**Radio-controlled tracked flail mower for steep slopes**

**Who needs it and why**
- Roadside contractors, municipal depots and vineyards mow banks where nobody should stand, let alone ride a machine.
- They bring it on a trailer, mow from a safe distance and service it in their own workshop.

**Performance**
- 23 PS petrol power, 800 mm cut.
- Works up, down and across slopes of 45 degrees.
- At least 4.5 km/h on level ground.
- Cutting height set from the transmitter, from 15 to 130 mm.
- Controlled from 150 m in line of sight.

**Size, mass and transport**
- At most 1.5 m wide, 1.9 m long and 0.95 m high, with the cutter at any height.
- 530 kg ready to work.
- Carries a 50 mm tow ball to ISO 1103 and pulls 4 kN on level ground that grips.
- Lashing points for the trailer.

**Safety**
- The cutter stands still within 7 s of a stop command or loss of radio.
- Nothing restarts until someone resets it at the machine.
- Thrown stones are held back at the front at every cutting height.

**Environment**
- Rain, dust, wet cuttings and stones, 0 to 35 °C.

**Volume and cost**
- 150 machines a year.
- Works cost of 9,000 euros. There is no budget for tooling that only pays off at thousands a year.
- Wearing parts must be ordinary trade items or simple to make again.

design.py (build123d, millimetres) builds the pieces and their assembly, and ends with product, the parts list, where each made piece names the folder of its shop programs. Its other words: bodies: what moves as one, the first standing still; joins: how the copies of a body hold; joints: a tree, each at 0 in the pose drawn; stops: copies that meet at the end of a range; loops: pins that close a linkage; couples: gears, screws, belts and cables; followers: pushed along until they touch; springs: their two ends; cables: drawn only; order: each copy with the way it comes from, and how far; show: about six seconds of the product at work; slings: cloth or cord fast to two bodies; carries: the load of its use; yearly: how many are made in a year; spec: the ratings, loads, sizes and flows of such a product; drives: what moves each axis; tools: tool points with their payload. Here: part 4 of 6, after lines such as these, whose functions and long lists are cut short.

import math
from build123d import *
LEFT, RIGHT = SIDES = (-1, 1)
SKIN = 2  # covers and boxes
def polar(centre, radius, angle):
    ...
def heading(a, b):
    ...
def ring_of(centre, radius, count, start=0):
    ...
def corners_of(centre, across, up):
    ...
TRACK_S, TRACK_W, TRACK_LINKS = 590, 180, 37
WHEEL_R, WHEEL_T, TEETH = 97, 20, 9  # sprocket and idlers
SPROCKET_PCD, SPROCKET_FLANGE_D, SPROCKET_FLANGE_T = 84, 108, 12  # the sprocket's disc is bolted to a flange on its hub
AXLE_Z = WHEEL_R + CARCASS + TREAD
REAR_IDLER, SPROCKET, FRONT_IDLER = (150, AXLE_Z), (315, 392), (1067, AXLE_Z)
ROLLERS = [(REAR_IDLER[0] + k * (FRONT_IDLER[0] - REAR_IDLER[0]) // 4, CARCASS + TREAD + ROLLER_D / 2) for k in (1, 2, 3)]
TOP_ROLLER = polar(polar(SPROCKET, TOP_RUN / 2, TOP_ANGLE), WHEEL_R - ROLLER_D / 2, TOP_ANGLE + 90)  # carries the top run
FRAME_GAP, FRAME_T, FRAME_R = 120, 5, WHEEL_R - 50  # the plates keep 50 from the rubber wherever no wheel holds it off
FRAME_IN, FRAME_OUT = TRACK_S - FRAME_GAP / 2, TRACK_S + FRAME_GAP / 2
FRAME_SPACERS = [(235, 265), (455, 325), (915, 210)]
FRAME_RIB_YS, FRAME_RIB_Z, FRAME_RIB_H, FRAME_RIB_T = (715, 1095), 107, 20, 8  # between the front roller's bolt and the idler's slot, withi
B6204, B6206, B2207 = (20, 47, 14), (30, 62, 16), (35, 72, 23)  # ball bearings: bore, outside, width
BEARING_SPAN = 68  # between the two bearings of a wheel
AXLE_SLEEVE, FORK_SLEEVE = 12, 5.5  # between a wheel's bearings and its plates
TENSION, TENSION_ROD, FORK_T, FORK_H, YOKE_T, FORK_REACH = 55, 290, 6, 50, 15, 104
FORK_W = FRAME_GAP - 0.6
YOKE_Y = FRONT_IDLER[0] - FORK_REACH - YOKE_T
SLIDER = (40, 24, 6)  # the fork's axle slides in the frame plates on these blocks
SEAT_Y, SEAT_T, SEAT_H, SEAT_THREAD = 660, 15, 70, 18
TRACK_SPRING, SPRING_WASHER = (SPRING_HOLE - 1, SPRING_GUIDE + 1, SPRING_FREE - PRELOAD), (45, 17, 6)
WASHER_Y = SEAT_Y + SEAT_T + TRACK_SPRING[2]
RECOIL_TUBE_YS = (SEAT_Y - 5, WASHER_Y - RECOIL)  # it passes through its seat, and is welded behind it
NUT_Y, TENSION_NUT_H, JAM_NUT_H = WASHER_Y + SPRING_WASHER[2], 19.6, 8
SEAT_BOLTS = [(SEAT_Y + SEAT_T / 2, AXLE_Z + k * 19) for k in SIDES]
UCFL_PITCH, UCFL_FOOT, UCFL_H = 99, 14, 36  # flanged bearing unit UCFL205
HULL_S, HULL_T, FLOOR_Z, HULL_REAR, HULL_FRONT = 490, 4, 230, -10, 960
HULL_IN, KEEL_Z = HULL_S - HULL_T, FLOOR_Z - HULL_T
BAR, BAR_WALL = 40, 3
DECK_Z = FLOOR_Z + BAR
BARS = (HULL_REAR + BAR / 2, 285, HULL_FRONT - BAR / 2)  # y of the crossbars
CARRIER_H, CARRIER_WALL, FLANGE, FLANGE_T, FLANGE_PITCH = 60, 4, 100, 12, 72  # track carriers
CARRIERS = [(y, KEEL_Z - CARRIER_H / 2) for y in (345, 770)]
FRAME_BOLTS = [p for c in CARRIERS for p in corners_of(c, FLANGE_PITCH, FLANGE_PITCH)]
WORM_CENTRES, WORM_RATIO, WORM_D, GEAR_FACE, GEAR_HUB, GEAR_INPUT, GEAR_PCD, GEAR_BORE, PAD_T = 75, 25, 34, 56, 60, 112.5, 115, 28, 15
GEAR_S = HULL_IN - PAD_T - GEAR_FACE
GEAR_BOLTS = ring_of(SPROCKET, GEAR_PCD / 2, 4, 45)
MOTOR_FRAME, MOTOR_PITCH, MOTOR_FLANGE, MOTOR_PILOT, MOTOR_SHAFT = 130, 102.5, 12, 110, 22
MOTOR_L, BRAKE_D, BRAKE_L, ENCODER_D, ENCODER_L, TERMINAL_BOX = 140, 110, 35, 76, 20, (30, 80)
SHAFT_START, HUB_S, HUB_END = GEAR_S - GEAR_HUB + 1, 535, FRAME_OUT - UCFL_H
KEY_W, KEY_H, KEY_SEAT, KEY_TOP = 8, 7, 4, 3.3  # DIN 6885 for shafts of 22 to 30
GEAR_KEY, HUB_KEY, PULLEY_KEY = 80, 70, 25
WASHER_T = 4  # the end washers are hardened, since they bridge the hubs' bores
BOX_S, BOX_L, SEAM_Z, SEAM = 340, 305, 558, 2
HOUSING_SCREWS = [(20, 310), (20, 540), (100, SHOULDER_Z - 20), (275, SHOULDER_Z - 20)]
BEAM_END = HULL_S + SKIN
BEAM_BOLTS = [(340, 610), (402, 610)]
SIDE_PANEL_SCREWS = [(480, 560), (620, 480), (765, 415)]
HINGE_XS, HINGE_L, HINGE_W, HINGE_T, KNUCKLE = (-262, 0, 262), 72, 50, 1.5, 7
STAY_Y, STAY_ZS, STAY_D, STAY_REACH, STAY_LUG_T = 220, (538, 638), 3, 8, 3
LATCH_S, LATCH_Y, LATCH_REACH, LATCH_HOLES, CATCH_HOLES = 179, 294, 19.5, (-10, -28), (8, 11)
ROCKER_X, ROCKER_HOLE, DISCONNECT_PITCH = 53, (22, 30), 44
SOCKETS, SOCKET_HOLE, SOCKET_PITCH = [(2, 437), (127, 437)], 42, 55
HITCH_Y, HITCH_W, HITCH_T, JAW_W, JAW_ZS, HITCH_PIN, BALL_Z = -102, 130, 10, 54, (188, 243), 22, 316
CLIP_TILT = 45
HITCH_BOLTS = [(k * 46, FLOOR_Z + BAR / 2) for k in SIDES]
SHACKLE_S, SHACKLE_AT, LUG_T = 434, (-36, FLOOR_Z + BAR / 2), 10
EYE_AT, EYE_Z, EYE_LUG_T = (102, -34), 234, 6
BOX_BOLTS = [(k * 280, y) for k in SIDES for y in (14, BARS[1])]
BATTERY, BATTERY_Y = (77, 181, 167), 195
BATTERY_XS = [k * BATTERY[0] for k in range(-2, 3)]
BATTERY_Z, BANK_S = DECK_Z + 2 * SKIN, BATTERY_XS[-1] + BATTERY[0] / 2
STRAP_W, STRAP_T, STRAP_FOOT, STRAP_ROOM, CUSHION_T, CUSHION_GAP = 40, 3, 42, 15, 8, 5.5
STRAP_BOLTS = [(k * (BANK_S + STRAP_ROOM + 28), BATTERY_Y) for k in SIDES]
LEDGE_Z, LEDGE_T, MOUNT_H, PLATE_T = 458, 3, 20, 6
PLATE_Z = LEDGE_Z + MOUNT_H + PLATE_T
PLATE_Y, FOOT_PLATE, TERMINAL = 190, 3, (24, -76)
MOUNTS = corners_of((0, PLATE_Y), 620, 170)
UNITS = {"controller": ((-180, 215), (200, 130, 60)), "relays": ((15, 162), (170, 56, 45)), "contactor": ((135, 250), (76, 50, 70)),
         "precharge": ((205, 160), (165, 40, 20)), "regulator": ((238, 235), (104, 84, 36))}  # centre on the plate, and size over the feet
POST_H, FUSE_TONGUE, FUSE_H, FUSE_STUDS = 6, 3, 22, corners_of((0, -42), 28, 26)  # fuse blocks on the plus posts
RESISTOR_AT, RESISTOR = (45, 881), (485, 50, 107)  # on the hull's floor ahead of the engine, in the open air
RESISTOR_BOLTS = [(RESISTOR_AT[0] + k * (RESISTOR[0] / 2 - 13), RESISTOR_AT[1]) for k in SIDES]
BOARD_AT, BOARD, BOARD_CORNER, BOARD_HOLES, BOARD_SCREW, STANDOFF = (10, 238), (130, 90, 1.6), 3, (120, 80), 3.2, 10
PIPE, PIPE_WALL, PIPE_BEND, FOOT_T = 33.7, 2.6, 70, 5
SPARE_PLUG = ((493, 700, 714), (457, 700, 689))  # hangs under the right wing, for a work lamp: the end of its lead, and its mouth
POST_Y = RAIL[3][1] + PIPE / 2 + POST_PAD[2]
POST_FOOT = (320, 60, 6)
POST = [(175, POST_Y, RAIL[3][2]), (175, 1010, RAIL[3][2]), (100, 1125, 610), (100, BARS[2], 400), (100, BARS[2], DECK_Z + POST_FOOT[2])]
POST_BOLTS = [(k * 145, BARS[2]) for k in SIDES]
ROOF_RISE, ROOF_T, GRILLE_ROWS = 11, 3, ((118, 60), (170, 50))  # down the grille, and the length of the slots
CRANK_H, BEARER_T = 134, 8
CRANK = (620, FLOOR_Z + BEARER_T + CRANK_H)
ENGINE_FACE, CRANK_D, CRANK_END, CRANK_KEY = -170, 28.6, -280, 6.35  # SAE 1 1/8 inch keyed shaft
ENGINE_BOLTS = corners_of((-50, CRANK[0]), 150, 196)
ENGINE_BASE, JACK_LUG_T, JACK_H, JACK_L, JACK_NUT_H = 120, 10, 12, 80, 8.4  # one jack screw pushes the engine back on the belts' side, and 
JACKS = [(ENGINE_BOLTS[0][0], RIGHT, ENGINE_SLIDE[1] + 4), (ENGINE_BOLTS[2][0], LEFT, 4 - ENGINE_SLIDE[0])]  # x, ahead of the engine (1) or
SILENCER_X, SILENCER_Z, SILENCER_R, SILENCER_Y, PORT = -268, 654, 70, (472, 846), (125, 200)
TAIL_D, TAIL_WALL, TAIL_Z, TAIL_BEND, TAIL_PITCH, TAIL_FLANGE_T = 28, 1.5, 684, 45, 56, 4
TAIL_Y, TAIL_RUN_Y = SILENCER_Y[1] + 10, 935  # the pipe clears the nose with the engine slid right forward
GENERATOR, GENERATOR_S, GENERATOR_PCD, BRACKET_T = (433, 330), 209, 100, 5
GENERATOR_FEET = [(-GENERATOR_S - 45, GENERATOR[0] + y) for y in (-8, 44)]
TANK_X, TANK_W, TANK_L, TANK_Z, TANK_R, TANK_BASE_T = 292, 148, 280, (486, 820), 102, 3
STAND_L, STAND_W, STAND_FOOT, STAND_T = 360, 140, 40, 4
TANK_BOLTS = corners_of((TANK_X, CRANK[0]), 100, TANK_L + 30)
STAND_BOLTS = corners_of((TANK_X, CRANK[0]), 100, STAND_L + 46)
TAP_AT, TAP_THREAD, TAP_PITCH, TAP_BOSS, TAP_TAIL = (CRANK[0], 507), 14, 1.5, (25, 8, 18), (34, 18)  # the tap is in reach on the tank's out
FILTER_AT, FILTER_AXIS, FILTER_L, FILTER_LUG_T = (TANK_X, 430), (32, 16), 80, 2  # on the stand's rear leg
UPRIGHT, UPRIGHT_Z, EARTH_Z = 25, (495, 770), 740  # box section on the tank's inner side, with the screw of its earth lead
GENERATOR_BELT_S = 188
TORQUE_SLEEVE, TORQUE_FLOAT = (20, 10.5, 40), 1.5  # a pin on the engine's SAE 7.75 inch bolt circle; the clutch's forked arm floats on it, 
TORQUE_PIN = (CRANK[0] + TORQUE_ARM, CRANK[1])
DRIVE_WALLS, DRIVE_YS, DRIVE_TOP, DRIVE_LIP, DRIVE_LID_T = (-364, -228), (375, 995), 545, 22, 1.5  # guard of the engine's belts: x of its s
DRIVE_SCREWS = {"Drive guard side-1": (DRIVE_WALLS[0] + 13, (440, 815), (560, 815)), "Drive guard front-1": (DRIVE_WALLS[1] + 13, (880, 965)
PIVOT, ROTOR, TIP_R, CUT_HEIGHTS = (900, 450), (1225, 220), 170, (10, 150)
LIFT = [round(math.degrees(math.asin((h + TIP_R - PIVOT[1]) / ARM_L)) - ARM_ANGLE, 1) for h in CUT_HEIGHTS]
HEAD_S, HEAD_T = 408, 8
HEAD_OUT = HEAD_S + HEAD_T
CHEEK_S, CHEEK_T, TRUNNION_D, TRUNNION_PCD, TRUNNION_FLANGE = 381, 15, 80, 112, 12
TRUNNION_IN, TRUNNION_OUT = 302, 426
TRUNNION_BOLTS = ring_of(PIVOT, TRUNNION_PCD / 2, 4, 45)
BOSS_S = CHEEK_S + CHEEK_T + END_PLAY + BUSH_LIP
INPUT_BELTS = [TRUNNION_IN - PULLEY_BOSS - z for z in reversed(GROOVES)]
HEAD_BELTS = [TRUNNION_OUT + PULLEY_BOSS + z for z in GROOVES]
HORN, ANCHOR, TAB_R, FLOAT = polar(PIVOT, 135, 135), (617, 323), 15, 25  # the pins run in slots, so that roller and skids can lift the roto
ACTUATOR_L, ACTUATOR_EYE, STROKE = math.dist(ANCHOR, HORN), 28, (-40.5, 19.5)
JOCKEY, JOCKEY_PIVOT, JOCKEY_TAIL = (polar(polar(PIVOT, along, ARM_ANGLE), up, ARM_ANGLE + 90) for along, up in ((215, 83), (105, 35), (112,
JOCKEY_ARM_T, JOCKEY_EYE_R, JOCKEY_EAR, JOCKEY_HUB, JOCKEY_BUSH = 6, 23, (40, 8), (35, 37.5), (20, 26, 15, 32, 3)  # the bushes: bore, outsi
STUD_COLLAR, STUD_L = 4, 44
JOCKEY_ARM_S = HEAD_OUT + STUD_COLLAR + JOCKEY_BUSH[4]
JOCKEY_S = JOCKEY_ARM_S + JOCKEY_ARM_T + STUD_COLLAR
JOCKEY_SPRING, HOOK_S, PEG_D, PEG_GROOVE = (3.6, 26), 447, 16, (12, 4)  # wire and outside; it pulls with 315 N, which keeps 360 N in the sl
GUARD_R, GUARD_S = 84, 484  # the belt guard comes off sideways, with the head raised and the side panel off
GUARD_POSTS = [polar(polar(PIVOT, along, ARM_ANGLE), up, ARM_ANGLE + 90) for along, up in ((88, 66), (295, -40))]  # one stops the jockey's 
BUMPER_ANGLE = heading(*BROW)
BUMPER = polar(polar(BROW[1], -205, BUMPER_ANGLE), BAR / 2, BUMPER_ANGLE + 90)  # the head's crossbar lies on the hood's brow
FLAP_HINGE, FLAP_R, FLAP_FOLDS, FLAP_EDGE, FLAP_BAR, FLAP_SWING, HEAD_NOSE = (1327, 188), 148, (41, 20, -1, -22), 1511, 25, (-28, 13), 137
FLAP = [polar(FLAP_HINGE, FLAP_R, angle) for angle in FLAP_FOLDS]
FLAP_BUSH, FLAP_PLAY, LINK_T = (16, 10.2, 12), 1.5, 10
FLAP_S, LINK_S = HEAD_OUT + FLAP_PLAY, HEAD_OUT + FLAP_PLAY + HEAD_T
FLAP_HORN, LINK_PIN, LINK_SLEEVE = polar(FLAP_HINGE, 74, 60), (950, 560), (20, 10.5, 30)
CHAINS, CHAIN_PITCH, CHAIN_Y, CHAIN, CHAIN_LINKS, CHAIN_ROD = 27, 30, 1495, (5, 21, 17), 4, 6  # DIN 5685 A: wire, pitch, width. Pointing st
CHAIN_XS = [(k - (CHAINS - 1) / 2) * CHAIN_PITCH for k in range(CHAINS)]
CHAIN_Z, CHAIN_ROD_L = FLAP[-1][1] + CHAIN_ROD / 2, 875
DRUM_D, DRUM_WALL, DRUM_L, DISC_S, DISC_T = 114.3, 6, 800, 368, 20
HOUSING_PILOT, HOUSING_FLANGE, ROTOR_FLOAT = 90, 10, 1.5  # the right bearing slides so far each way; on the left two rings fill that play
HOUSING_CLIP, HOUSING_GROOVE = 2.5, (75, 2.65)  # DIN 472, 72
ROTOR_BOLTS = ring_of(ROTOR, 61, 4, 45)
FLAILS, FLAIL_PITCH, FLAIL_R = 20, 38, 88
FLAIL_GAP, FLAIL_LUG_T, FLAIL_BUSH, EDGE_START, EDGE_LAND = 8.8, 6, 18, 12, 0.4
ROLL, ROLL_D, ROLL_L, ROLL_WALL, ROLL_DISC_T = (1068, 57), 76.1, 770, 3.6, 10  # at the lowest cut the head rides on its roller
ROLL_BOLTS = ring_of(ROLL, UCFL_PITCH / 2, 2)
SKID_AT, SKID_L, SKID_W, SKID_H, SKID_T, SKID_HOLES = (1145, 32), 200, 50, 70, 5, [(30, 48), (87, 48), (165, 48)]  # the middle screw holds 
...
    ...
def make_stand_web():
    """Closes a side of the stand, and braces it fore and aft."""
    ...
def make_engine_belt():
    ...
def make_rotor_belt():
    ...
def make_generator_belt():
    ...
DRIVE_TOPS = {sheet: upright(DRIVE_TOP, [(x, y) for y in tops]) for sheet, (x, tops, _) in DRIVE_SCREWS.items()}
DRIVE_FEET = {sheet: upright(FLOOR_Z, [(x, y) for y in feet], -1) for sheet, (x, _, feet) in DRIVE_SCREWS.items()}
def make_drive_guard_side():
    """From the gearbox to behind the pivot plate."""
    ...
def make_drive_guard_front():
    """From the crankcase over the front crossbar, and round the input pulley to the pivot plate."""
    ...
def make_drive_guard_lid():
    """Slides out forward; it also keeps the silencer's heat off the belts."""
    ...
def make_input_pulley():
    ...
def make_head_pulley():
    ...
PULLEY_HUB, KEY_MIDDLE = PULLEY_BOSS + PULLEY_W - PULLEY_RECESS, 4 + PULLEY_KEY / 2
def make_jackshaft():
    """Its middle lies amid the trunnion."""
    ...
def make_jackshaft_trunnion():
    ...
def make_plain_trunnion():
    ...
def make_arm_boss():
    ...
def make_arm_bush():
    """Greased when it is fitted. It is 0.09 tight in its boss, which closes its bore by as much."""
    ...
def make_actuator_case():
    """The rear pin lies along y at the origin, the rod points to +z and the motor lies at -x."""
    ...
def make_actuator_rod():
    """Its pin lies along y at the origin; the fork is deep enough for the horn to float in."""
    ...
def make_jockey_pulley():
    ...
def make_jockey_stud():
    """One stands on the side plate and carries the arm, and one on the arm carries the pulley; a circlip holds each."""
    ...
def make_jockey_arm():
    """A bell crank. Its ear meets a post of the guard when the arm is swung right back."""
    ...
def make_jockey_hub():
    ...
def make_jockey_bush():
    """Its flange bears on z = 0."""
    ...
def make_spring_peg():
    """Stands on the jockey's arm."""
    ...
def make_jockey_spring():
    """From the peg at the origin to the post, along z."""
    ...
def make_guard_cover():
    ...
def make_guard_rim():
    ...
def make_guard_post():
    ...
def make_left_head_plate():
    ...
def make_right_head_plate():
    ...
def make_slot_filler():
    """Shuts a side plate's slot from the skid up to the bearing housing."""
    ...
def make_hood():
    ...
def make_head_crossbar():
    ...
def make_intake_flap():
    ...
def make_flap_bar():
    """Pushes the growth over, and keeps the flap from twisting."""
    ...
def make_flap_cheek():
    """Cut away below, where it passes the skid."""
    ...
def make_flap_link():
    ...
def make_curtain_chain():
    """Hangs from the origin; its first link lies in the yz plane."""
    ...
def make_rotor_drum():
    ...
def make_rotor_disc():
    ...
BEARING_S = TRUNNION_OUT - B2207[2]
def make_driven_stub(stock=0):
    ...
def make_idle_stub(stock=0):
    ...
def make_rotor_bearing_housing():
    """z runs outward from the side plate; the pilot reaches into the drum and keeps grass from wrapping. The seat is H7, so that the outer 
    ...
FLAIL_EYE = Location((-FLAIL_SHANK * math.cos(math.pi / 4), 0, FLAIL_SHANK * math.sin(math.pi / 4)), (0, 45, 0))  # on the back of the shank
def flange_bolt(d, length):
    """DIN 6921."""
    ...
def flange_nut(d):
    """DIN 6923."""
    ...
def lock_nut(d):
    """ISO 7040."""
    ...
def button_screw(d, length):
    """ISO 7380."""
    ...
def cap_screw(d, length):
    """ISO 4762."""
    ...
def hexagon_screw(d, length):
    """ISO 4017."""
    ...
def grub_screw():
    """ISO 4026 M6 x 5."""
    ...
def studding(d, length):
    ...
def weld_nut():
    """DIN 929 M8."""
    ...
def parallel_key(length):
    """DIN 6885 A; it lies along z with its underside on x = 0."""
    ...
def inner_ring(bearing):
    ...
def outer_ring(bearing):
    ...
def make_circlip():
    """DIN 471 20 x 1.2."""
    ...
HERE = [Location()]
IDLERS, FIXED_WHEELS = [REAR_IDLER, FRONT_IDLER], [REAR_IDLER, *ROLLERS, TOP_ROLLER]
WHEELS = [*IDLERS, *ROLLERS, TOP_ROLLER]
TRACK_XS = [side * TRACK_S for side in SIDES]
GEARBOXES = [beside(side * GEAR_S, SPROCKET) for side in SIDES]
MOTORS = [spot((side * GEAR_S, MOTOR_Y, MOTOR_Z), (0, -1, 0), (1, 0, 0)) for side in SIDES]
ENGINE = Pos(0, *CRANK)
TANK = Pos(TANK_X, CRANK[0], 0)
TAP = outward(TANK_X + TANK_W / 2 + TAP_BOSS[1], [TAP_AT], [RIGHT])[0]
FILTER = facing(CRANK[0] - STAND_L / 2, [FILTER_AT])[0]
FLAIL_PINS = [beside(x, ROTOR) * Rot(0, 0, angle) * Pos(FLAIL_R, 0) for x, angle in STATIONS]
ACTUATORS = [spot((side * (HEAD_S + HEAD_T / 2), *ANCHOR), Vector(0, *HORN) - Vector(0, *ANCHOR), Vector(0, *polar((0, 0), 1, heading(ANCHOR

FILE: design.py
SHACKLES = [spot((side * SHACKLE_S, *SHACKLE_AT), (side, 0, 0), (0, side, 0)) for side in SIDES]
WHEEL_BEARINGS = [spot((x + way * BEARING_SPAN / 2, *at), (way, 0, 0)) for x in TRACK_XS for at in WHEELS for way in SIDES]
SLIDERS = outward(TRACK_S - FORK_W / 2, [FRONT_IDLER], way=-1) + outward(TRACK_S + FORK_W / 2, [FRONT_IDLER])
JOCKEY_STUDS = outward(HEAD_OUT, [JOCKEY_PIVOT], [LEFT]) + outward(JOCKEY_S - STUD_COLLAR, [JOCKEY], [LEFT])
JOCKEY_BEARINGS = outward(JOCKEY_S + STUD_L - B6204[2], [JOCKEY], [LEFT]) + outward(JOCKEY_S + B6204[2], [JOCKEY], [LEFT], -1)
JACK_BEARINGS = outward(TRUNNION_OUT - B6206[2], [PIVOT], [LEFT]) + outward(TRUNNION_IN + B6206[2], [PIVOT], [LEFT], -1)
FLAP_BAR_ANGLE = heading(*FLAP[1:3])
FLAP_PINS = outward(HEAD_OUT, [FLAP_HINGE]) + outward(LINK_S, [FLAP_HORN], [RIGHT]) + outward(CHEEK_S + CHEEK_T + LINK_SLEEVE[2], [LINK_PIN], [RIGHT])
FLANGE_BEARINGS = outward(FRAME_OUT, [SPROCKET], way=-1) + outward(HEAD_OUT, [ROLL])
PULLEYS = outward(TRUNNION_IN, [PIVOT], [LEFT], -1) + outward(TRUNNION_OUT, [PIVOT, ROTOR], [LEFT])
SHAFT_ENDS = outward(GEAR_S - GEAR_HUB, [SPROCKET], way=-1) + outward(1 - CRANK_END, [CRANK], [LEFT]) + shifted(PULLEYS, PULLEY_HUB)
BUTTONS, GAUGES = [CONTROL[n] for n in ("start", "reset", "pair")], [CONTROL[n] for n in ("volts", "hours")]
behind_panel = lambda places: shifted(places, -SKIN, flip=True)
CLINCHED = {3: {"Lid-1": LATCH_SCREWS, "Cross beam-1": CATCH_SCREWS},  # for each thread, the screws of each sheet
            4: {"Box tray-1": SOCKET_SCREWS + LEAF_SCREWS[-1], "Lid-1": LEAF_SCREWS[1], "Left motor housing-1": THROTTLE_SCREWS, "Cross beam-1": BEACON_SCREWS + RECEIVER_SCREWS, "Nose grille-1": HEADLAMP_SCREWS},
            6: {f"{hand} motor housing-1": outward(HULL_IN, HOUSING_SCREWS, [side]) for side, hand in ((LEFT, "Left"), (RIGHT, "Right"))}
            | {sheet: DRIVE_TOPS[sheet] + DRIVE_FEET[sheet] for sheet in DRIVE_SCREWS}}
clinch_places = lambda d: behind_panel(sum(CLINCHED[d].values(), []))
on_tension_rod = lambda y, way=1: facing(y, [(x, AXLE_Z) for x in TRACK_XS], way)
JACK_TIPS = [spot((x, CRANK[0] + way * ENGINE_BASE, FLOOR_Z + BEARER_T + JACK_H), (0, way, 0), (-way, 0, 0)) for x, way, _ in JACKS]
JACK_LUGS = [tip * Pos(0, 0, gap) for tip, (_, _, gap) in zip(JACK_TIPS, JACKS)]
FUSE_BLOCKS = [Pos(x, BATTERY_Y, BATTERY_Z) * POSTS[1] for x in BATTERY_XS[-2:]]  # on the bank's plus, and on the starter battery's
BATTERY_STOPS = [Location((side * BANK_S, BATTERY_Y, DECK_Z + SKIN), (0, 0, 90 - 90 * side)) for side in SIDES]
EARTH_NUT = spot((TANK_X - TANK_W / 2 - UPRIGHT, CRANK[0], EARTH_Z), (-1, 0, 0), (0, 0, 1))

PLACES = {
    "Hull floor": [Pos(0, 0, KEEL_Z)],
    "Hull side": both_plates(HULL_IN, HULL_T),
    "Rear crossbar": [Pos(0, BARS[0], FLOOR_Z + BAR / 2)],
    "Middle crossbar": [Pos(0, BARS[1], FLOOR_Z + BAR / 2)],
    "Front crossbar": [Pos(0, BARS[2], FLOOR_Z + BAR / 2)],
    "Crush tube": facing(HULL_REAR + BAR, HITCH_BOLTS) + upright(FLOOR_Z, sorted(BOX_BOLTS + POST_BOLTS, key=lambda at: at[1])),
    "Track carrier": [Pos(0, *at) for at in CARRIERS],
    "Carrier flange": outward(FRAME_IN - FRAME_T - FLANGE_T, CARRIERS),
    "Hull weld nut": outward(HULL_IN, BEAM_BOLTS + SIDE_PANEL_SCREWS, way=-1),
    "Gearbox pad": outward(HULL_IN - PAD_T, [SPROCKET]),
    "Pivot plate": both_plates(CHEEK_S, CHEEK_T),
    "Actuator anchor": both_plates(HEAD_S, HEAD_T),
    "Engine bearer": upright(FLOOR_Z, [(x, 0) for x, _ in ENGINE_BOLTS[::2]]),
    "Jack lug": JACK_LUGS,
    "Shackle lug": both_plates(SHACKLE_S - LUG_T / 2, LUG_T, SHACKLE_AT),
    "Eye lug": [Pos(*EYE_AT, EYE_Z)],
    "Hitch plate": facing(HULL_REAR, [(0, 0)]),
    "Hitch jaw": [Pos(0, HITCH_Y, z) for z in JAW_ZS],
    "Hitch bolt": facing(HULL_REAR - HITCH_T, HITCH_BOLTS),
    "Hitch nut": facing(HULL_REAR + BAR, HITCH_BOLTS, 1),
    "Ball pin": [Pos(0, HITCH_Y, JAW_ZS[1] + HITCH_T)],
    "R clip": [Location((0, HITCH_Y, JAW_ZS[0] - 12), (CLIP_TILT, 0, 0))],
    "Shackle bow": SHACKLES,
    "Shackle pin": SHACKLES,
    "Eye bolt": [Pos(*EYE_AT, EYE_Z + EYE_LUG_T)],
    "Eye nut": upright(EYE_Z, [EYE_AT], -1),

    "Rubber track": [beside(x) for x in TRACK_XS],
    "Inner frame plate": both_plates(FRAME_IN - FRAME_T, FRAME_T),
    "Outer frame plate": both_plates(FRAME_OUT, FRAME_T),
    "Frame rib": [Location((side * s, 0, FRAME_RIB_Z), (0, 90 - 90 * side * way, 0)) for s, way in ((FRAME_IN - FRAME_T, -1), (FRAME_OUT + FRAME_T, 1)) for side in SIDES],
    "Frame bolt": outward(FRAME_IN, FRAME_BOLTS),
    "Frame spacer": outward(TRACK_S, FRAME_SPACERS),
    "Wheel axle": outward(TRACK_S, FIXED_WHEELS),
    "Fork axle": outward(TRACK_S, [FRONT_IDLER]),
    "Inner axle bolt": outward(FRAME_IN - FRAME_T, FIXED_WHEELS + FRAME_SPACERS, way=-1),
    "Outer axle bolt": outward(FRAME_OUT + FRAME_T, FIXED_WHEELS + FRAME_SPACERS),
    "Road roller": outward(TRACK_S, [*ROLLERS, TOP_ROLLER]),
    "Idler hub": outward(TRACK_S, IDLERS),
    "Idler disc": outward(TRACK_S - WHEEL_T / 2, IDLERS),
    "Wheel bearing inner ring": WHEEL_BEARINGS,
    "Wheel bearing outer ring": WHEEL_BEARINGS,
    "Axle sleeve": shifted([at for at in WHEEL_BEARINGS if at.position.Y < YOKE_Y], B6204[2]),
    "Fork sleeve": shifted([at for at in WHEEL_BEARINGS if at.position.Y > YOKE_Y], B6204[2]),
    "Fork arm": [beside(x + dx, FRONT_IDLER) for x in TRACK_XS for dx in (-FORK_W / 2, FORK_W / 2 - FORK_T)],
    "Fork yoke": on_tension_rod(YOKE_Y),
    "Fork slider": SLIDERS,
    "Fork bolt": shifted(SLIDERS, SLIDER[2]),
    "Tension rod": on_tension_rod(YOKE_Y + YOKE_T),
    "Jam nut": on_tension_rod(YOKE_Y, -1),
    "Tension nut": on_tension_rod(NUT_Y),
    "Spring washer": on_tension_rod(WASHER_Y),
    "Track spring": on_tension_rod(SEAT_Y + SEAT_T),
    "Recoil tube": on_tension_rod(RECOIL_TUBE_YS[0]),
    "Spring seat": on_tension_rod(SEAT_Y),
    "Inner seat bolt": outward(FRAME_IN - FRAME_T, SEAT_BOLTS, way=-1),
    "Outer seat bolt": outward(FRAME_OUT + FRAME_T, SEAT_BOLTS),
    "Sprocket disc": both_plates(TRACK_S - WHEEL_T / 2, WHEEL_T, SPROCKET),
    "Sprocket flange": both_plates(TRACK_S - WHEEL_T / 2 - SPROCKET_FLANGE_T, SPROCKET_FLANGE_T, SPROCKET),
    "Sprocket bolt": outward(TRACK_S + WHEEL_T / 2, ring_of(SPROCKET, SPROCKET_PCD / 2, 6, 30)),
    "Sprocket hub": outward(HUB_S, [SPROCKET]),
    "Sprocket shaft": outward(SHAFT_START, [SPROCKET]),
    "Gearbox key": shifted(outward(GEAR_S + 10, [SPROCKET]), 0, [(GEAR_BORE / 2 - KEY_SEAT, 0)]),
    "Sprocket key": shifted(outward((HUB_S + HUB_END - 1) / 2, [SPROCKET]), 0, [(15 - KEY_SEAT, 0)]),
    "Flange bearing housing": FLANGE_BEARINGS,
    "Flange bearing inner ring": FLANGE_BEARINGS,
    "Sprocket grub screw": [at * grub for at in FLANGE_BEARINGS[:2] for grub in GRUBS],
    "Roller grub screw": [at * grub for at in FLANGE_BEARINGS[2:] for grub in GRUBS],
    "Sprocket bearing bolt": outward(FRAME_OUT + FRAME_T, ring_of(SPROCKET, UCFL_PITCH / 2, 2)),
    "Sprocket bearing nut": outward(FRAME_OUT - UCFL_FOOT, ring_of(SPROCKET, UCFL_PITCH / 2, 2), way=-1),
    "Gearbox case": GEARBOXES,
    "Worm wheel": GEARBOXES,
    "Worm": MOTORS,
    "Gearbox bolt": outward(HULL_S, GEAR_BOLTS),
    "Motor stator": MOTORS,
    "Motor rotor": MOTORS,
    "Motor brake": shifted(MOTORS, MOTOR_L),
    "Motor encoder": shifted(MOTORS, MOTOR_L + BRAKE_L),
    "Motor screw": shifted(MOTORS, MOTOR_FLANGE, corners_of((0, 0), MOTOR_PITCH, MOTOR_PITCH)),
    "End washer": SHAFT_ENDS,
    "End bolt": shifted(SHAFT_ENDS, WASHER_T),

    "Engine block": [ENGINE],
    "Fan cover": [ENGINE],
    "Air cleaner": [ENGINE],
    "Fuel pump": [ENGINE],
    "Crankshaft": outward(0, [CRANK], [LEFT]),
    "Silencer": HERE,
    "Engine bolt": upright(KEEL_Z, ENGINE_BOLTS, -1),
    "Jack screw": shifted(JACK_TIPS, JACK_L),
    "Jack nut": shifted(JACK_LUGS, JACK_LUG_T),
    "Crank pulley": outward(0, [CRANK], [LEFT]),
    "Clutch hub": outward(0, [CRANK], [LEFT]),
    "Clutch field": outward(0, [CRANK], [LEFT]),
    "Torque sleeve": outward(-ENGINE_FACE, [TORQUE_PIN], [LEFT]),
    "Torque bolt": outward(TORQUE_SLEEVE[2] - ENGINE_FACE, [TORQUE_PIN], [LEFT]),
    "Drive guard side": HERE,
    "Drive guard front": HERE,
    "Drive guard lid": HERE,
    "Drive guard foot screw": shifted(sum(DRIVE_FEET.values(), []), HULL_T),
    "Drive guard lid screw": shifted(sum(DRIVE_TOPS.values(), []), DRIVE_LID_T),
    "Heat shield": HERE,
    "Shield screw": SHIELD_SCREWS,
    "Tail flange": facing(TAIL_Y, [(SILENCER_X, TAIL_Z)], 1),
    "Tail pipe": HERE,
    "Tail screw": shifted(TAIL_SCREWS, TAIL_FLANGE_T),
    "Generator": outward(GENERATOR_S, [GENERATOR], [LEFT]),
    "Generator rotor": outward(GENERATOR_S, [GENERATOR], [LEFT]),
    "Generator bracket": HERE,
    "Generator bolt": outward(GENERATOR_S - BRACKET_T, ring_of(GENERATOR, GENERATOR_PCD / 2, 4, 45), [LEFT], -1),
    "Bracket bolt": upright(KEEL_Z, GENERATOR_FEET, -1),
    "Bracket weld nut": upright(FLOOR_Z + BRACKET_T, GENERATOR_FEET),
    "Generator belt": [beside(-GENERATOR_BELT_S)],
    "Tank shell": [TANK],
    "Inner tank side": [beside(TANK_X - TANK_W / 2, (CRANK[0], 0))],
    "Outer tank side": [beside(TANK_X + TANK_W / 2 - SKIN, (CRANK[0], 0))],
    "Tank base": [TANK * Pos(0, 0, TANK_Z[0])],
    "Tank upright": [EARTH_NUT * Pos(sum(UPRIGHT_Z) / 2 - EARTH_Z, 0, -UPRIGHT / 2)],
    "Upright weld nut": [EARTH_NUT],
    "Earth screw": shifted([EARTH_NUT], 5.6),
    "Filler neck": [TANK * Pos(0, 0, TANK_Z[1])],
    "Fuel cap": [TANK * Pos(0, 0, TANK_Z[1])],
    "Tap boss": shifted([TAP], -TAP_BOSS[1]),
    "Fuel tap": [TAP],
    "Fuel tap lever": [TAP],
    "Fuel filter": [FILTER],
    "Filter bolt": shifted([FILTER], FILTER_LUG_T),
    "Filter nut": shifted([FILTER], -STAND_T, flip=True),
    "Tank stand": [TANK],
    "Stand web": [beside(TANK_X + side * (STAND_W / 2 - 5) - SKIN / 2, (CRANK[0], 0)) for side in SIDES],
    "Tank bolt": upright(TANK_Z[0] + TANK_BASE_T, TANK_BOLTS),
    "Tank nut": upright(TANK_Z[0] - STAND_T, TANK_BOLTS, -1),
    "Stand bolt": upright(FLOOR_Z + STAND_T, STAND_BOLTS),
    "Stand nut": upright(KEEL_Z, STAND_BOLTS, -1),

    "Jackshaft trunnion": outward(CHEEK_S, [PIVOT], [LEFT]),
    "Plain trunnion": outward(CHEEK_S, [PIVOT], [RIGHT]),
    "Trunnion bolt": outward(CHEEK_S - TRUNNION_FLANGE, TRUNNION_BOLTS, way=-1),
    "Jackshaft": outward((TRUNNION_IN + TRUNNION_OUT) / 2, [PIVOT], [LEFT]),
    "Jackshaft bearing inner ring": JACK_BEARINGS,
    "Jackshaft bearing outer ring": JACK_BEARINGS,
    "Input pulley": PULLEYS[:1],
    "Head pulley": PULLEYS[1:],
    "Pulley key": shifted(PULLEYS, KEY_MIDDLE, [(15 - KEY_SEAT, 0)]),
    "Engine belt": [beside(-s) for s in INPUT_BELTS],
    "Rotor belt": [beside(-s) for s in HEAD_BELTS],
    "Jockey stud": JOCKEY_STUDS,
    "Jockey arm": [beside(-JOCKEY_ARM_S - JOCKEY_ARM_T)],
    "Jockey hub": outward(JOCKEY_ARM_S, [JOCKEY_PIVOT], [LEFT]),
    "Jockey bush": outward(JOCKEY_ARM_S, [JOCKEY_PIVOT], [LEFT], -1) + outward(JOCKEY_ARM_S + JOCKEY_HUB[1], [JOCKEY_PIVOT], [LEFT]),
    "Spring peg": outward(JOCKEY_ARM_S + JOCKEY_ARM_T, [JOCKEY_TAIL], [LEFT]),
    "Jockey spring": [spot((-HOOK_S, *JOCKEY_TAIL), Vector(0, *GUARD_POSTS[1]) - Vector(0, *JOCKEY_TAIL), (1, 0, 0))],
    "Jockey pulley": outward(JOCKEY_S, [JOCKEY], [LEFT]),
    "Jockey bearing inner ring": JOCKEY_BEARINGS,
    "Jockey bearing outer ring": JOCKEY_BEARINGS,
    "Jockey circlip": shifted(JOCKEY_STUDS, STUD_COLLAR + STUD_L),
    "Jockey screw": outward(HEAD_S, [JOCKEY_PIVOT], [LEFT], -1) + outward(JOCKEY_ARM_S, [JOCKEY], [LEFT], -1),
    "Guard cover": [beside(-GUARD_S - SKIN)],
    "Guard rim": [beside(-GUARD_S)],
    "Guard post": outward(HEAD_OUT, GUARD_POSTS, [LEFT]),
    "Guard screw": outward(GUARD_S + SKIN, GUARD_POSTS, [LEFT]),
    "Actuator case": ACTUATORS,
    "Actuator rod": shifted(ACTUATORS, ACTUATOR_L),
    "Actuator bolt": outward(HEAD_S + (HEAD_T - ACTUATOR_EYE) / 2, [ANCHOR, HORN], way=-1),
    "Actuator nut": outward(HEAD_S + (HEAD_T + ACTUATOR_EYE) / 2, [ANCHOR, HORN]),

    "Left head plate": [beside(-HEAD_OUT)],
    "Right head plate": [beside(HEAD_S)],
    "Hood": HERE,
    "Head crossbar": [Location((0, *BUMPER), (BUMPER_ANGLE, 0, 0))],
    "Slot filler": both_plates(HEAD_S, HEAD_T),
    "Arm boss": outward(BOSS_S, [PIVOT]),
    "Arm bush": outward(BOSS_S, [PIVOT]),
    "Intake flap": HERE,
    "Flap bar": [Location((0, *polar(polar(FLAP[1], math.dist(*FLAP[1:3]) / 2, FLAP_BAR_ANGLE), FLAP_BAR / 2, FLAP_BAR_ANGLE + 90)), (FLAP_BAR_ANGLE, 0, 0))],
    "Flap cheek": both_plates(FLAP_S, HEAD_T),
    "Flap link": [beside(LINK_S + (FLAP_BUSH[2] - LINK_T) / 2)],
    "Flap bush": FLAP_PINS,
    "Flap bolt": shifted(FLAP_PINS[:3], FLAP_BUSH[2]),
    "Link sleeve": outward(CHEEK_S + CHEEK_T, [LINK_PIN], [RIGHT]),
    "Link bolt": shifted(FLAP_PINS[3:], FLAP_BUSH[2]),
    "Curtain chain": upright(CHAIN_Z + CHAIN_ROD / 2, [(x, CHAIN_Y) for x in CHAIN_XS]),
    "Curtain rod": outward(CHAIN_ROD_L / 2, [(CHAIN_Y, CHAIN_Z)], [RIGHT]),
    "Curtain nut": outward(LINK_S, [(CHAIN_Y, CHAIN_Z)]),
    "Rotor drum": [beside(-DRUM_L / 2, ROTOR)],
    "Rotor disc": outward(DISC_S - DISC_T, [ROTOR]),
    "Driven stub": outward(DISC_S, [ROTOR], [LEFT]),
    "Idle stub": outward(DISC_S, [ROTOR], [RIGHT]),
    "Rotor bearing housing": outward(HEAD_OUT, [ROTOR]),
    "Rotor bearing inner ring": outward(BEARING_S, [ROTOR]),
    "Rotor bearing outer ring": outward(BEARING_S, [ROTOR]),
    "Housing circlip": outward(BEARING_S - ROTOR_FLOAT - HOUSING_CLIP, [ROTOR]),
    "Locating ring": outward(TRUNNION_OUT, [ROTOR], [LEFT]) + outward(BEARING_S - ROTOR_FLOAT, [ROTOR], [LEFT]),
    "Rotor housing screw": outward(HEAD_OUT + HOUSING_FLANGE, ROTOR_BOLTS),
    "Flail lug": [at * Pos(-FLAIL_R, 0, k * (FLAIL_GAP + FLAIL_LUG_T) / 2) for at in FLAIL_PINS for k in SIDES],
    "Flail blade": [at * Rot(turn, 0, 0) * Pos(0, 0, 0.1) * FLAIL_EYE.inverse() for at in FLAIL_PINS for turn in (0, 180)],
    "Flail bush": shifted(FLAIL_PINS, -FLAIL_GAP / 2),
    "Flail bolt": shifted(FLAIL_PINS, FLAIL_GAP / 2 + FLAIL_LUG_T),
    "Flail nut": shifted(FLAIL_PINS, -FLAIL_GAP / 2 - FLAIL_LUG_T, flip=True),
    "Roller tube": [beside(-ROLL_L / 2, ROLL)],
    "Roller disc": outward(ROLL_L / 2 - 5 - ROLL_DISC_T, [ROLL]),
    "Roller stub": outward(ROLL_L / 2, [ROLL]),
    "Roller bearing bolt": outward(HEAD_OUT + UCFL_FOOT, ROLL_BOLTS),
    "Roller bearing nut": outward(HEAD_S, ROLL_BOLTS, way=-1),
    "Left skid": [Location((-HEAD_OUT, *SKID_AT), (-LIFT[0], 0, 0))],
    "Right skid": [Location((HEAD_OUT, *SKID_AT), (-LIFT[0], 0, 0))],
    "Skid bolt": outward(HEAD_OUT + SKID_T, SKID_BOLTS),

    "Box tray": HERE,
    "Box wall": HERE,
    "Plate ledge": [Location((side * (BOX_S - SKIN), PLATE_Y, LEDGE_Z), (0, 0, 90 - 90 * side)) for side in SIDES],
    "Battery tray": [Pos(0, BATTERY_Y, DECK_Z + SKIN)],
    "Box bolt": upright(DECK_Z + SKIN, BOX_BOLTS),
    "Box nut": upright(KEEL_Z, BOX_BOLTS, -1),
    "Battery": upright(BATTERY_Z, [(x, BATTERY_Y) for x in BATTERY_XS]),
    "Battery stop": BATTERY_STOPS,
    "Stop cushion": BATTERY_STOPS,
    "Battery strap": [Pos(0, BATTERY_Y, DECK_Z + SKIN + STRAP_T)],
    "Battery cushion": [Pos(0, BATTERY_Y, BATTERY_Z + BATTERY[2] + CUSHION_GAP)],
    "Strap bolt": upright(DECK_Z + SKIN + 2 * STRAP_T, STRAP_BOLTS),
    "Strap nut": upright(DECK_Z, STRAP_BOLTS, -1),
    "Rubber mount": upright(LEDGE_Z, MOUNTS),
    "Ledge nut": upright(LEDGE_Z - LEDGE_T, MOUNTS, -1),
    "Plate nut": upright(PLATE_Z, MOUNTS),
    "Electrical plate": [Pos(0, 0, PLATE_Z - PLATE_T)],
    "Servo controller": [Pos(*UNITS["controller"][0], PLATE_Z)],
    "Relay box": [Pos(*UNITS["relays"][0], PLATE_Z)],
    "Contactor": [Pos(*UNITS["contactor"][0], PLATE_Z)],
    "Precharge resistor": [Pos(*UNITS["precharge"][0], PLATE_Z)],
    "Bank fuse block": FUSE_BLOCKS[:1],
    "Starter fuse block": FUSE_BLOCKS[1:],
    "Terminal screw": shifted(FUSE_BLOCKS, FUSE_TONGUE),
    "Charge regulator": [Pos(*UNITS["regulator"][0], PLATE_Z)],
    "Dump resistor": [Pos(*RESISTOR_AT, FLOOR_Z)],
    "Resistor bolt": upright(FLOOR_Z + FOOT_PLATE, RESISTOR_BOLTS),
    "Resistor nut": upright(KEEL_Z, RESISTOR_BOLTS, -1),
    "Unit screw": shifted(UNIT_SCREWS, FOOT_PLATE),
    "Standoff": STANDOFFS,
    "Control board": [Pos(*BOARD_AT, PLATE_Z + STANDOFF)],
    "Board screw": shifted(STANDOFFS, STANDOFF + BOARD[2]),
    "Motor entry": MOTOR_ENTRIES,
    "Left loom entry": LOOM_ENTRIES[:1],
    "Right loom entry": LOOM_ENTRIES[1:2],
    "Starter entry": LOOM_ENTRIES[2:],
    "Filter fan": [FAN_PLACE],
    "Fan rotor": [FAN_PLACE],
    "Outlet filter": [OUTLET_PLACE],
    "Charging socket": facing(0, SOCKETS[:1]),
    "Starter battery socket": facing(0, SOCKETS[1:]),
    "Socket screw": shifted(SOCKET_SCREWS, 4),
    "Lid": HERE,
    "Lid rim": facing(BOX_L - SEAM, [(0, 0)]),
    "Front seal": facing(BOX_L, [(0, 0)]),
    "Rim seal": [Pos(0, 0, SEAM_Z - SEAM / 2)],
    "Stay lug": [spot((side * (BOX_S - SKIN), STAY_Y, z), (0, 1, 0), (-side, 0, 0)) for z in STAY_ZS for side in SIDES],
    "Lid stay": [beside(side * (BOX_S - SKIN - STAY_REACH), (STAY_Y, sum(STAY_ZS) / 2)) for side in SIDES],
    "Fixed hinge leaf": HINGES,
    "Moving hinge leaf": HINGES,
    "Box hinge screw": shifted(LEAF_SCREWS[-1], HINGE_T),
    "Lid hinge screw": shifted(LEAF_SCREWS[1], HINGE_T),
    "Latch base": LATCHES,
    "Latch lever": LATCHES,
    "Latch bail": LATCHES,
    "Latch screw": shifted(LATCH_SCREWS, 1),
    "Latch catch": shifted(LATCHES, 0, [(LATCH_REACH, 0)]),
    "Catch screw": shifted(CATCH_SCREWS, 1),
    "Disconnect switch": [CONTROL["disconnect"]],
    "Disconnect guard": [CONTROL["disconnect"]],
    "Disconnect knob": [CONTROL["disconnect"]],
    "Disconnect screw": shifted(DISCONNECT_SCREWS, 4),
    "Key switch": [CONTROL["key"]],
    "Switch key": [CONTROL["key"]],
    "Emergency stop button": [CONTROL["stop"]],
    "Switch nut": behind_panel([CONTROL["key"], CONTROL["stop"]]),
    "Pilot lamp": [CONTROL["lamp"]],
    "Lamp nut": behind_panel([CONTROL["lamp"]]),
    "Push button": BUTTONS,
    "Button nut": behind_panel(BUTTONS),
    "Gauge": GAUGES,
    "Gauge glass": GAUGES,
    "Gauge nut": behind_panel(GAUGES),
    "Light switch": [PANEL * Pos(ROCKER_X, 0)],
    "Light switch rocker": [PANEL * Pos(ROCKER_X, 0)],

    "Left motor housing": HERE,
    "Right motor housing": HERE,
    "Clinch nut M3": clinch_places(3),
    "Clinch nut M4": clinch_places(4),
    "Clinch nut M6": clinch_places(6),
    "Housing screw": outward(HULL_S, HOUSING_SCREWS),
    "Throttle base": [THROTTLE],
    "Throttle lever": [THROTTLE],
    "Throttle screw": shifted(THROTTLE_SCREWS, 5),
    "Cross beam": HERE,
    "Beam screw": outward(BEAM_END, BEAM_BOLTS),
    "Beacon base": BEACONS,
    "Beacon lens": shifted(BEACONS, 17),

    "Beacon cap": shifted(BEACONS, 45),
    "Beacon screw": shifted(BEACON_SCREWS, 6),
    "Radio receiver": [RECEIVER_PLACE],
    "Receiver screw": shifted(RECEIVER_SCREWS, FOOT_PLATE),
    "Left side panel": HERE,
    "Right side panel": HERE,
    "Panel screw": outward(BEAM_END, SIDE_PANEL_SCREWS),
    "Left guard foot": HERE,
    "Right guard foot": HERE,
    "Left guard rail": [guard_cuts(LEFT, 0)[0]],
    "Right guard rail": [guard_cuts(RIGHT, 0)[0]],
    "Left guard wing": [guard_cuts(LEFT, 1)[0]],
    "Right guard wing": [guard_cuts(RIGHT, 1)[0]],
    "Guard diagonal": [guard_cuts(side, 2)[0] for side in SIDES],
    "Wing gusset": [under_diagonal(side) for side in SIDES],
    "Spare plug": [spot(SPARE_PLUG[0], Vector(SPARE_PLUG[1]) - Vector(SPARE_PLUG[0]), (0, 1, 0)) * Rot(0, 0, 90)],
    "Guard crown": HERE,
    "Post pad": facing(POST_Y, [(side * POST[0][0], POST[0][2]) for side in SIDES]),
    "Left nose post": HERE,
    "Right nose post": HERE,
    "Nose roof": [Pos(0, 0, POST[0][2] + ROOF_RISE)],
    "Roof gusset": [Location((0, 0, POST[0][2] + ROOF_RISE + ROOF_T / 2), (0, 90 - 90 * side, 0)) for side in SIDES],
    "Post foot": [Pos(0, BARS[2], DECK_Z)],
    "Post bolt": upright(DECK_Z + POST_FOOT[2], POST_BOLTS),
    "Post nut": upright(KEEL_Z, POST_BOLTS, -1),
    "Foot bolt": shifted(FOOT_PLACES, FOOT_T),
    "Foot nut": shifted(FOOT_PLACES, -SKIN, flip=True),
    "Nose grille": HERE,
    "Nose bolt": NOSE_PLACES,
    "Nose nut": shifted(NOSE_PLACES, -SKIN - PIPE, flip=True),  # lock nuts at 4 N m, which the pipe bears without a sleeve
    "Headlamp": HEADLAMPS,
    "Headlamp lens": HEADLAMPS,
    "Headlamp screw": shifted(HEADLAMP_SCREWS, 4),
}


def copies(name, piece):
    return [piece.moved(at) for at in PLACES[name]]


# Flange bolts: thread and length
BOLTS = {"Hitch bolt": (12, 65), "Frame bolt": (12, 20), "Inner axle bolt": (12, 30), "Outer axle bolt": (12, 30), "Fork bolt": (12, 30), "Inner seat bolt": (8, 20), "Outer seat bolt": (8, 20),
         "Sprocket bearing bolt": (12, 35), "Sprocket bolt": (8, 30), "Gearbox bolt": (8, 35), "End bolt": (10, 20), "Engine bolt": (10, 30), "Generator bolt": (8, 20), "Bracket bolt": (8, 16),
         "Tank bolt": (8, 20), "Stand bolt": (8, 20), "Trunnion bolt": (10, 25), "Actuator bolt": (10, 45), "Flail bolt": (12, 40),
         "Roller bearing bolt": (12, 35), "Skid bolt": (8, 16), "Box bolt": (8, 60), "Strap bolt": (8, 20), "Post bolt": (10, 65), "Foot bolt": (8, 20), "Nose bolt": (6, 45),
         "Housing screw": (6, 12), "Shield screw": (6, 12), "Tail screw": (6, 16), "Torque bolt": (10, 60), "Drive guard foot screw": (6, 12), "Drive guard lid screw": (6, 12),
         "Resistor bolt": (8, 20), "Earth screw": (8, 12), "Flap bolt": (10, 20), "Link bolt": (10, 55), "Filter bolt": (6, 16)}
# Button head screws: thread and length
SCREWS = {"Guard screw": (8, 16), "Jockey screw": (10, 20), "Rotor housing screw": (8, 20), "Unit screw": (5, 10), "Board screw": (3, 6), "Socket screw": (4, 10), "Box hinge screw": (4, 6),
          "Lid hinge screw": (4, 6), "Latch screw": (3, 6), "Catch screw": (3, 6), "Disconnect screw": (5, 16), "Throttle screw": (4, 10), "Beam screw": (8, 16),
          "Panel screw": (8, 16), "Beacon screw": (4, 10), "Receiver screw": (4, 8), "Headlamp screw": (4, 10), "Terminal screw": (5, 10)}
# Serrated flange nuts
NUTS = {"Hitch nut": 12, "Eye nut": 8, "Sprocket bearing nut": 12, "Tank nut": 8, "Box nut": 8, "Strap nut": 8, "Ledge nut": 6, "Plate nut": 6, "Post nut": 10, "Foot nut": 8,
        "Stand nut": 8, "Roller bearing nut": 12, "Resistor nut": 8, "Filter nut": 6}
# Nylon-insert nuts
LOCK_NUTS = {"Nose nut": 6, "Actuator nut": 10, "Curtain nut": CHAIN_ROD, "Flail nut": 12, "Tension nut": 16}

if __name__ == "__main__":
    assembly = Compound(children=[
        *copies("Hull floor", make_hull_floor()),  # Hull floor
        *copies("Hull side", make_hull_side()),  # Hull side
        *copies("Rear crossbar", make_rear_crossbar()),  # Rear crossbar
        *copies("Middle crossbar", make_middle_crossbar()),  # Middle crossbar
        *copies("Front crossbar", make_front_crossbar()),  # Front crossbar
        *copies("Crush tube", make_crush_tube()),  # Crush tube
        *copies("Track carrier", make_track_carrier()),  # Track carrier
        *copies("Carrier flange", make_carrier_flange()),  # Carrier flange
        *copies("Hull weld nut", weld_nut()),  # Hull weld nut
        *copies("Gearbox pad", make_gearbox_pad()),  # Gearbox pad
        *copies("Pivot plate", make_pivot_plate()),  # Pivot plate
        *copies("Actuator anchor", make_actuator_anchor()),  # Actuator anchor
        *copies("Engine bearer", make_engine_bearer()),  # Engine bearer
        *copies("Jack lug", make_jack_lug()),  # Jack lug
        *copies("Shackle lug", make_shackle_lug()),  # Shackle lug
        *copies("Eye lug", make_eye_lug()),  # Eye lug
        *copies("Hitch plate", make_hitch_plate()),  # Hitch plate
        *copies("Hitch jaw", make_hitch_jaw()),  # Hitch jaw
        *copies("Hitch bolt", flange_bolt(*BOLTS["Hitch bolt"])),  # Hitch bolt
        *copies("Hitch nut", flange_nut(NUTS["Hitch nut"])),  # Hitch nut
        *copies("Ball pin", make_ball_pin()),  # Ball pin
        *copies("R clip", make_r_clip()),  # R clip
        *copies("Shackle bow", make_shackle_bow()),  # Shackle bow
        *copies("Shackle pin", make_shackle_pin()),  # Shackle pin
        *copies("Eye bolt", make_eye_bolt()),  # Eye bolt
        *copies("Eye nut", flange_nut(NUTS["Eye nut"])),  # Eye nut
        *copies("Rubber track", make_track()),  # Rubber track
        *copies("Inner frame plate", make_inner_frame_plate()),  # Inner frame plate
        *copies("Outer frame plate", make_outer_frame_plate()),  # Outer frame plate
        *copies("Frame rib", make_frame_rib()),  # Frame rib
        *copies("Frame bolt", flange_bolt(*BOLTS["Frame bolt"])),  # Frame bolt
        *copies("Frame spacer", make_frame_spacer()),  # Frame spacer
        *copies("Wheel axle", make_wheel_axle()),  # Wheel axle
        *copies("Fork axle", make_fork_axle()),  # Fork axle
        *copies("Inner axle bolt", flange_bolt(*BOLTS["Inner axle bolt"])),  # Inner axle bolt
        *copies("Outer axle bolt", flange_bolt(*BOLTS["Outer axle bolt"])),  # Outer axle bolt
        *copies("Road roller", make_road_roller()),  # Road roller
        *copies("Idler hub", make_idler_hub()),  # Idler hub
        *copies("Idler disc", make_idler_disc()),  # Idler disc
        *copies("Wheel bearing inner ring", inner_ring(B6204)),  # Wheel bearing inner ring
        *copies("Wheel bearing outer ring", outer_ring(B6204)),  # Wheel bearing outer ring
        *copies("Axle sleeve", plain_ring(26, 20.2, AXLE_SLEEVE)),  # Axle sleeve
        *copies("Fork sleeve", plain_ring(26, 20.2, FORK_SLEEVE)),  # Fork sleeve
        *copies("Fork arm", make_fork_arm()),  # Fork arm
        *copies("Fork yoke", make_fork_yoke()),  # Fork yoke
        *copies("Fork slider", make_fork_slider()),  # Fork slider
        *copies("Fork bolt", flange_bolt(*BOLTS["Fork bolt"])),  # Fork bolt
        *copies("Tension rod", studding(16, TENSION_ROD)),  # Tension rod
        *copies("Jam nut", panel_nut(16, 24, JAM_NUT_H)),  # Jam nut
        *copies("Tension nut", lock_nut(LOCK_NUTS["Tension nut"])),  # Tension nut
        *copies("Spring washer", plain_ring(*SPRING_WASHER)),  # Spring washer
        *copies("Track spring", plain_ring(*TRACK_SPRING)),  # Track spring
        *copies("Recoil tube", make_recoil_tube()),  # Recoil tube
        *copies("Spring seat", make_spring_seat()),  # Spring seat
        *copies("Inner seat bolt", flange_bolt(*BOLTS["Inner seat bolt"])),  # Inner seat bolt
        *copies("Outer seat bolt", flange_bolt(*BOLTS["Outer seat bolt"])),  # Outer seat bolt
        *copies("Sprocket disc", make_sprocket_disc()),  # Sprocket disc
        *copies("Sprocket flange", make_sprocket_flange()),  # Sprocket flange
        *copies("Sprocket bolt", flange_bolt(*BOLTS["Sprocket bolt"])),  # Sprocket bolt
        *copies("Sprocket hub", make_sprocket_hub()),  # Sprocket hub
        *copies("Sprocket shaft", make_sprocket_shaft()),  # Sprocket shaft
        *copies("Gearbox key", parallel_key(GEAR_KEY)),  # Gearbox key
        *copies("Sprocket key", parallel_key(HUB_KEY)),  # Sprocket key
        *copies("Flange bearing housing", make_flange_bearing_housing()),  # Flange bearing housing
        *copies("Flange bearing inner ring", make_flange_bearing_ring()),  # Flange bearing inner ring
        *copies("Sprocket grub screw", grub_screw()),  # Sprocket grub screw
        *copies("Roller grub screw", grub_screw()),  # Roller grub screw
        *copies("Sprocket bearing bolt", flange_bolt(*BOLTS["Sprocket bearing bolt"])),  # Sprocket bearing bolt
        *copies("Sprocket bearing nut", flange_nut(NUTS["Sprocket bearing nut"])),  # Sprocket bearing nut
        *copies("Gearbox case", make_gearbox_case()),  # Gearbox case
        *copies("Worm wheel", make_worm_wheel()),  # Worm wheel
        *copies("Worm", make_worm()),  # Worm
        *copies("Gearbox bolt", flange_bolt(*BOLTS["Gearbox bolt"])),  # Gearbox bolt
        *copies("Motor stator", make_motor_stator()),  # Motor stator
        *copies("Motor rotor", make_motor_rotor()),  # Motor rotor
        *copies("Motor brake", make_motor_brake()),  # Motor brake
        *copies("Motor encoder", make_motor_encoder()),  # Motor encoder
        *copies("Motor screw", cap_screw(8, 25)),  # Motor screw
        *copies("End washer", plain_ring(40, 10.5, WASHER_T)),  # End washer
        *copies("End bolt", flange_bolt(*BOLTS["End bolt"])),  # End bolt
        *copies("Engine block", make_engine_block()),  # Engine block
        *copies("Fan cover", make_fan_cover()),  # Fan cover
        *copies("Air cleaner", make_air_cleaner()),  # Air cleaner
        *copies("Fuel pump", make_fuel_pump()),  # Fuel pump
        *copies("Crankshaft", make_crankshaft()),  # Crankshaft
        *copies("Silencer", make_silencer()),  # Silencer
        *copies("Engine bolt", flange_bolt(*BOLTS["Engine bolt"])),  # Engine bolt
        *copies("Jack screw", hexagon_screw(10, JACK_L)),  # Jack screw
        *copies("Jack nut", panel_nut(10, 16, JACK_NUT_H)),  # Jack nut
        *copies("Crank pulley", make_crank_pulley()),  # Crank pulley
        *copies("Clutch hub", make_clutch_hub()),  # Clutch hub
        *copies("Clutch field", make_clutch_field()),  # Clutch field
        *copies("Torque sleeve", plain_ring(*TORQUE_SLEEVE)),  # Torque sleeve
        *copies("Torque bolt", flange_bolt(*BOLTS["Torque bolt"])),  # Torque bolt
        *copies("Drive guard side", make_drive_guard_side()),  # Drive guard side
        *copies("Drive guard front", make_drive_guard_front()),  # Drive guard front
        *copies("Drive guard lid", make_drive_guard_lid()),  # Drive guard lid
        *copies("Drive guard foot screw", flange_bolt(*BOLTS["Drive guard foot screw"])),  # Drive guard foot screw
        *copies("Drive guard lid screw", flange_bolt(*BOLTS["Drive guard lid screw"])),  # Drive guard lid screw
        *copies("Heat shield", make_heat_shield()),  # Heat shield
        *copies("Shield screw", flange_bolt(*BOLTS["Shield screw"])),  # Shield screw
        *copies("Tail flange", make_tail_flange()),  # Tail flange
        *copies("Tail pipe", make_tail_pipe()),  # Tail pipe
        *copies("Tail screw", flange_bolt(*BOLTS["Tail screw"])),  # Tail screw
        *copies("Generator", make_generator()),  # Generator
        *copies("Generator rotor", make_generator_rotor()),  # Generator rotor
        *copies("Generator bracket", make_generator_bracket()),  # Generator bracket
        *copies("Generator bolt", flange_bolt(*BOLTS["Generator bolt"])),  # Generator bolt
        *copies("Bracket bolt", flange_bolt(*BOLTS["Bracket bolt"])),  # Bracket bolt
        *copies("Bracket weld nut", weld_nut()),  # Bracket weld nut
        *copies("Generator belt", make_generator_belt()),  # Generator belt
        *copies("Tank shell", make_tank_shell()),  # Tank shell
        *copies("Inner tank side", make_inner_tank_side()),  # Inner tank side
        *copies("Outer tank side", make_outer_tank_side()),  # Outer tank side
        *copies("Tank base", make_tank_base()),  # Tank base
        *copies("Tank upright", make_tank_upright()),  # Tank upright
        *copies("Upright weld nut", weld_nut()),  # Upright weld nut
        *copies("Earth screw", flange_bolt(*BOLTS["Earth screw"])),  # Earth screw
        *copies("Filler neck", make_filler_neck()),  # Filler neck
        *copies("Fuel cap", make_fuel_cap()),  # Fuel cap
        *copies("Tap boss", make_tap_boss()),  # Tap boss
        *copies("Fuel tap", make_fuel_tap()),  # Fuel tap
        *copies("Fuel tap lever", make_fuel_tap_lever()),  # Fuel tap lever
        *copies("Fuel filter", make_fuel_filter()),  # Fuel filter
        *copies("Filter bolt", flange_bolt(*BOLTS["Filter bolt"])),  # Filter bolt
        *copies("Filter nut", flange_nut(NUTS["Filter nut"])),  # Filter nut
        *copies("Tank stand", make_tank_stand()),  # Tank stand
        *copies("Stand web", make_stand_web()),  # Stand web
        *copies("Tank bolt", flange_bolt(*BOLTS["Tank bolt"])),  # Tank bolt
        *copies("Tank nut", flange_nut(NUTS["Tank nut"])),  # Tank nut
        *copies("Stand bolt", flange_bolt(*BOLTS["Stand bolt"])),  # Stand bolt
        *copies("Stand nut", flange_nut(NUTS["Stand nut"])),  # Stand nut
        *copies("Jackshaft trunnion", make_jackshaft_trunnion()),  # Jackshaft trunnion
        *copies("Plain trunnion", make_plain_trunnion()),  # Plain trunnion
        *copies("Trunnion bolt", flange_bolt(*BOLTS["Trunnion bolt"])),  # Trunnion bolt
        *copies("Jackshaft", make_jackshaft()),  # Jackshaft
        *copies("Jackshaft bearing inner ring", inner_ring(B6206)),  # Jackshaft bearing inner ring
        *copies("Jackshaft bearing outer ring", outer_ring(B6206)),  # Jackshaft bearing outer ring
        *copies("Input pulley", make_input_pulley()),  # Input pulley
        *copies("Head pulley", make_head_pulley()),  # Head pulley
        *copies("Pulley key", parallel_key(PULLEY_KEY)),  # Pulley key
        *copies("Engine belt", make_engine_belt()),  # Engine belt
        *copies("Rotor belt", make_rotor_belt()),  # Rotor belt
        *copies("Jockey stud", make_jockey_stud()),  # Jockey stud
        *copies("Jockey arm", make_jockey_arm()),  # Jockey arm
        *copies("Jockey hub", make_jockey_hub()),  # Jockey hub
        *copies("Jockey bush", make_jockey_bush()),  # Jockey bush
        *copies("Spring peg", make_spring_peg()),  # Spring peg
        *copies("Jockey spring", make_jockey_spring()),  # Jockey spring
        *copies("Jockey pulley", make_jockey_pulley()),  # Jockey pulley
        *copies("Jockey bearing inner ring", inner_ring(B6204)),  # Jockey bearing inner ring
        *copies("Jockey bearing outer ring", outer_ring(B6204)),  # Jockey bearing outer ring
        *copies("Jockey circlip", make_circlip()),  # Jockey circlip
        *copies("Jockey screw", button_screw(*SCREWS["Jockey screw"])),  # Jockey screw
        *copies("Guard cover", make_guard_cover()),  # Guard cover
        *copies("Guard rim", make_guard_rim()),  # Guard rim
        *copies("Guard post", make_guard_post()),  # Guard post
        *copies("Guard screw", button_screw(*SCREWS["Guard screw"])),  # Guard screw
        *copies("Actuator case", make_actuator_case()),  # Actuator case
        *copies("Actuator rod", make_actuator_rod()),  # Actuator rod
        *copies("Actuator bolt", flange_bolt(*BOLTS["Actuator bolt"])),  # Actuator bolt
        *copies("Actuator nut", lock_nut(LOCK_NUTS["Actuator nut"])),  # Actuator nut
        *copies("Left head plate", make_left_head_plate()),  # Left head plate
        *copies("Right head plate", make_right_head_plate()),  # Right head plate
        *copies("Hood", make_hood()),  # Hood
        *copies("Head crossbar", make_head_crossbar()),  # Head crossbar
        *copies("Slot filler", make_slot_filler()),  # Slot filler
        *copies("Arm boss", make_arm_boss()),  # Arm boss
        *copies("Arm bush", make_arm_bush()),  # Arm bush
        *copies("Intake flap", make_intake_flap()),  # Intake flap
        *copies("Flap bar", make_flap_bar()),  # Flap bar
        *copies("Flap cheek", make_flap_cheek()),  # Flap cheek
        *copies("Flap link", make_flap_link()),  # Flap link
        *copies("Flap bush", plain_ring(*FLAP_BUSH)),  # Flap bush
        *copies("Flap bolt", flange_bolt(*BOLTS["Flap bolt"])),  # Flap bolt
        *copies("Link sleeve", plain_ring(*LINK_SLEEVE)),  # Link sleeve
        *copies("Link bolt", flange_bolt(*BOLTS["Link bolt"])),  # Link bolt
        *copies("Curtain chain", make_curtain_chain()),  # Curtain chain
        *copies("Curtain rod", studding(CHAIN_ROD, CHAIN_ROD_L)),  # Curtain rod
        *copies("Curtain nut", lock_nut(LOCK_NUTS["Curtain nut"])),  # Curtain nut
        *copies("Rotor drum", make_rotor_drum()),  # Rotor drum
        *copies("Rotor disc", make_rotor_disc()),  # Rotor disc
        *copies("Driven stub", make_driven_stub()),  # Driven stub
        *copies("Idle stub", make_idle_stub()),  # Idle stub
        *copies("Rotor bearing housing", make_rotor_bearing_housing()),  # Rotor bearing housing
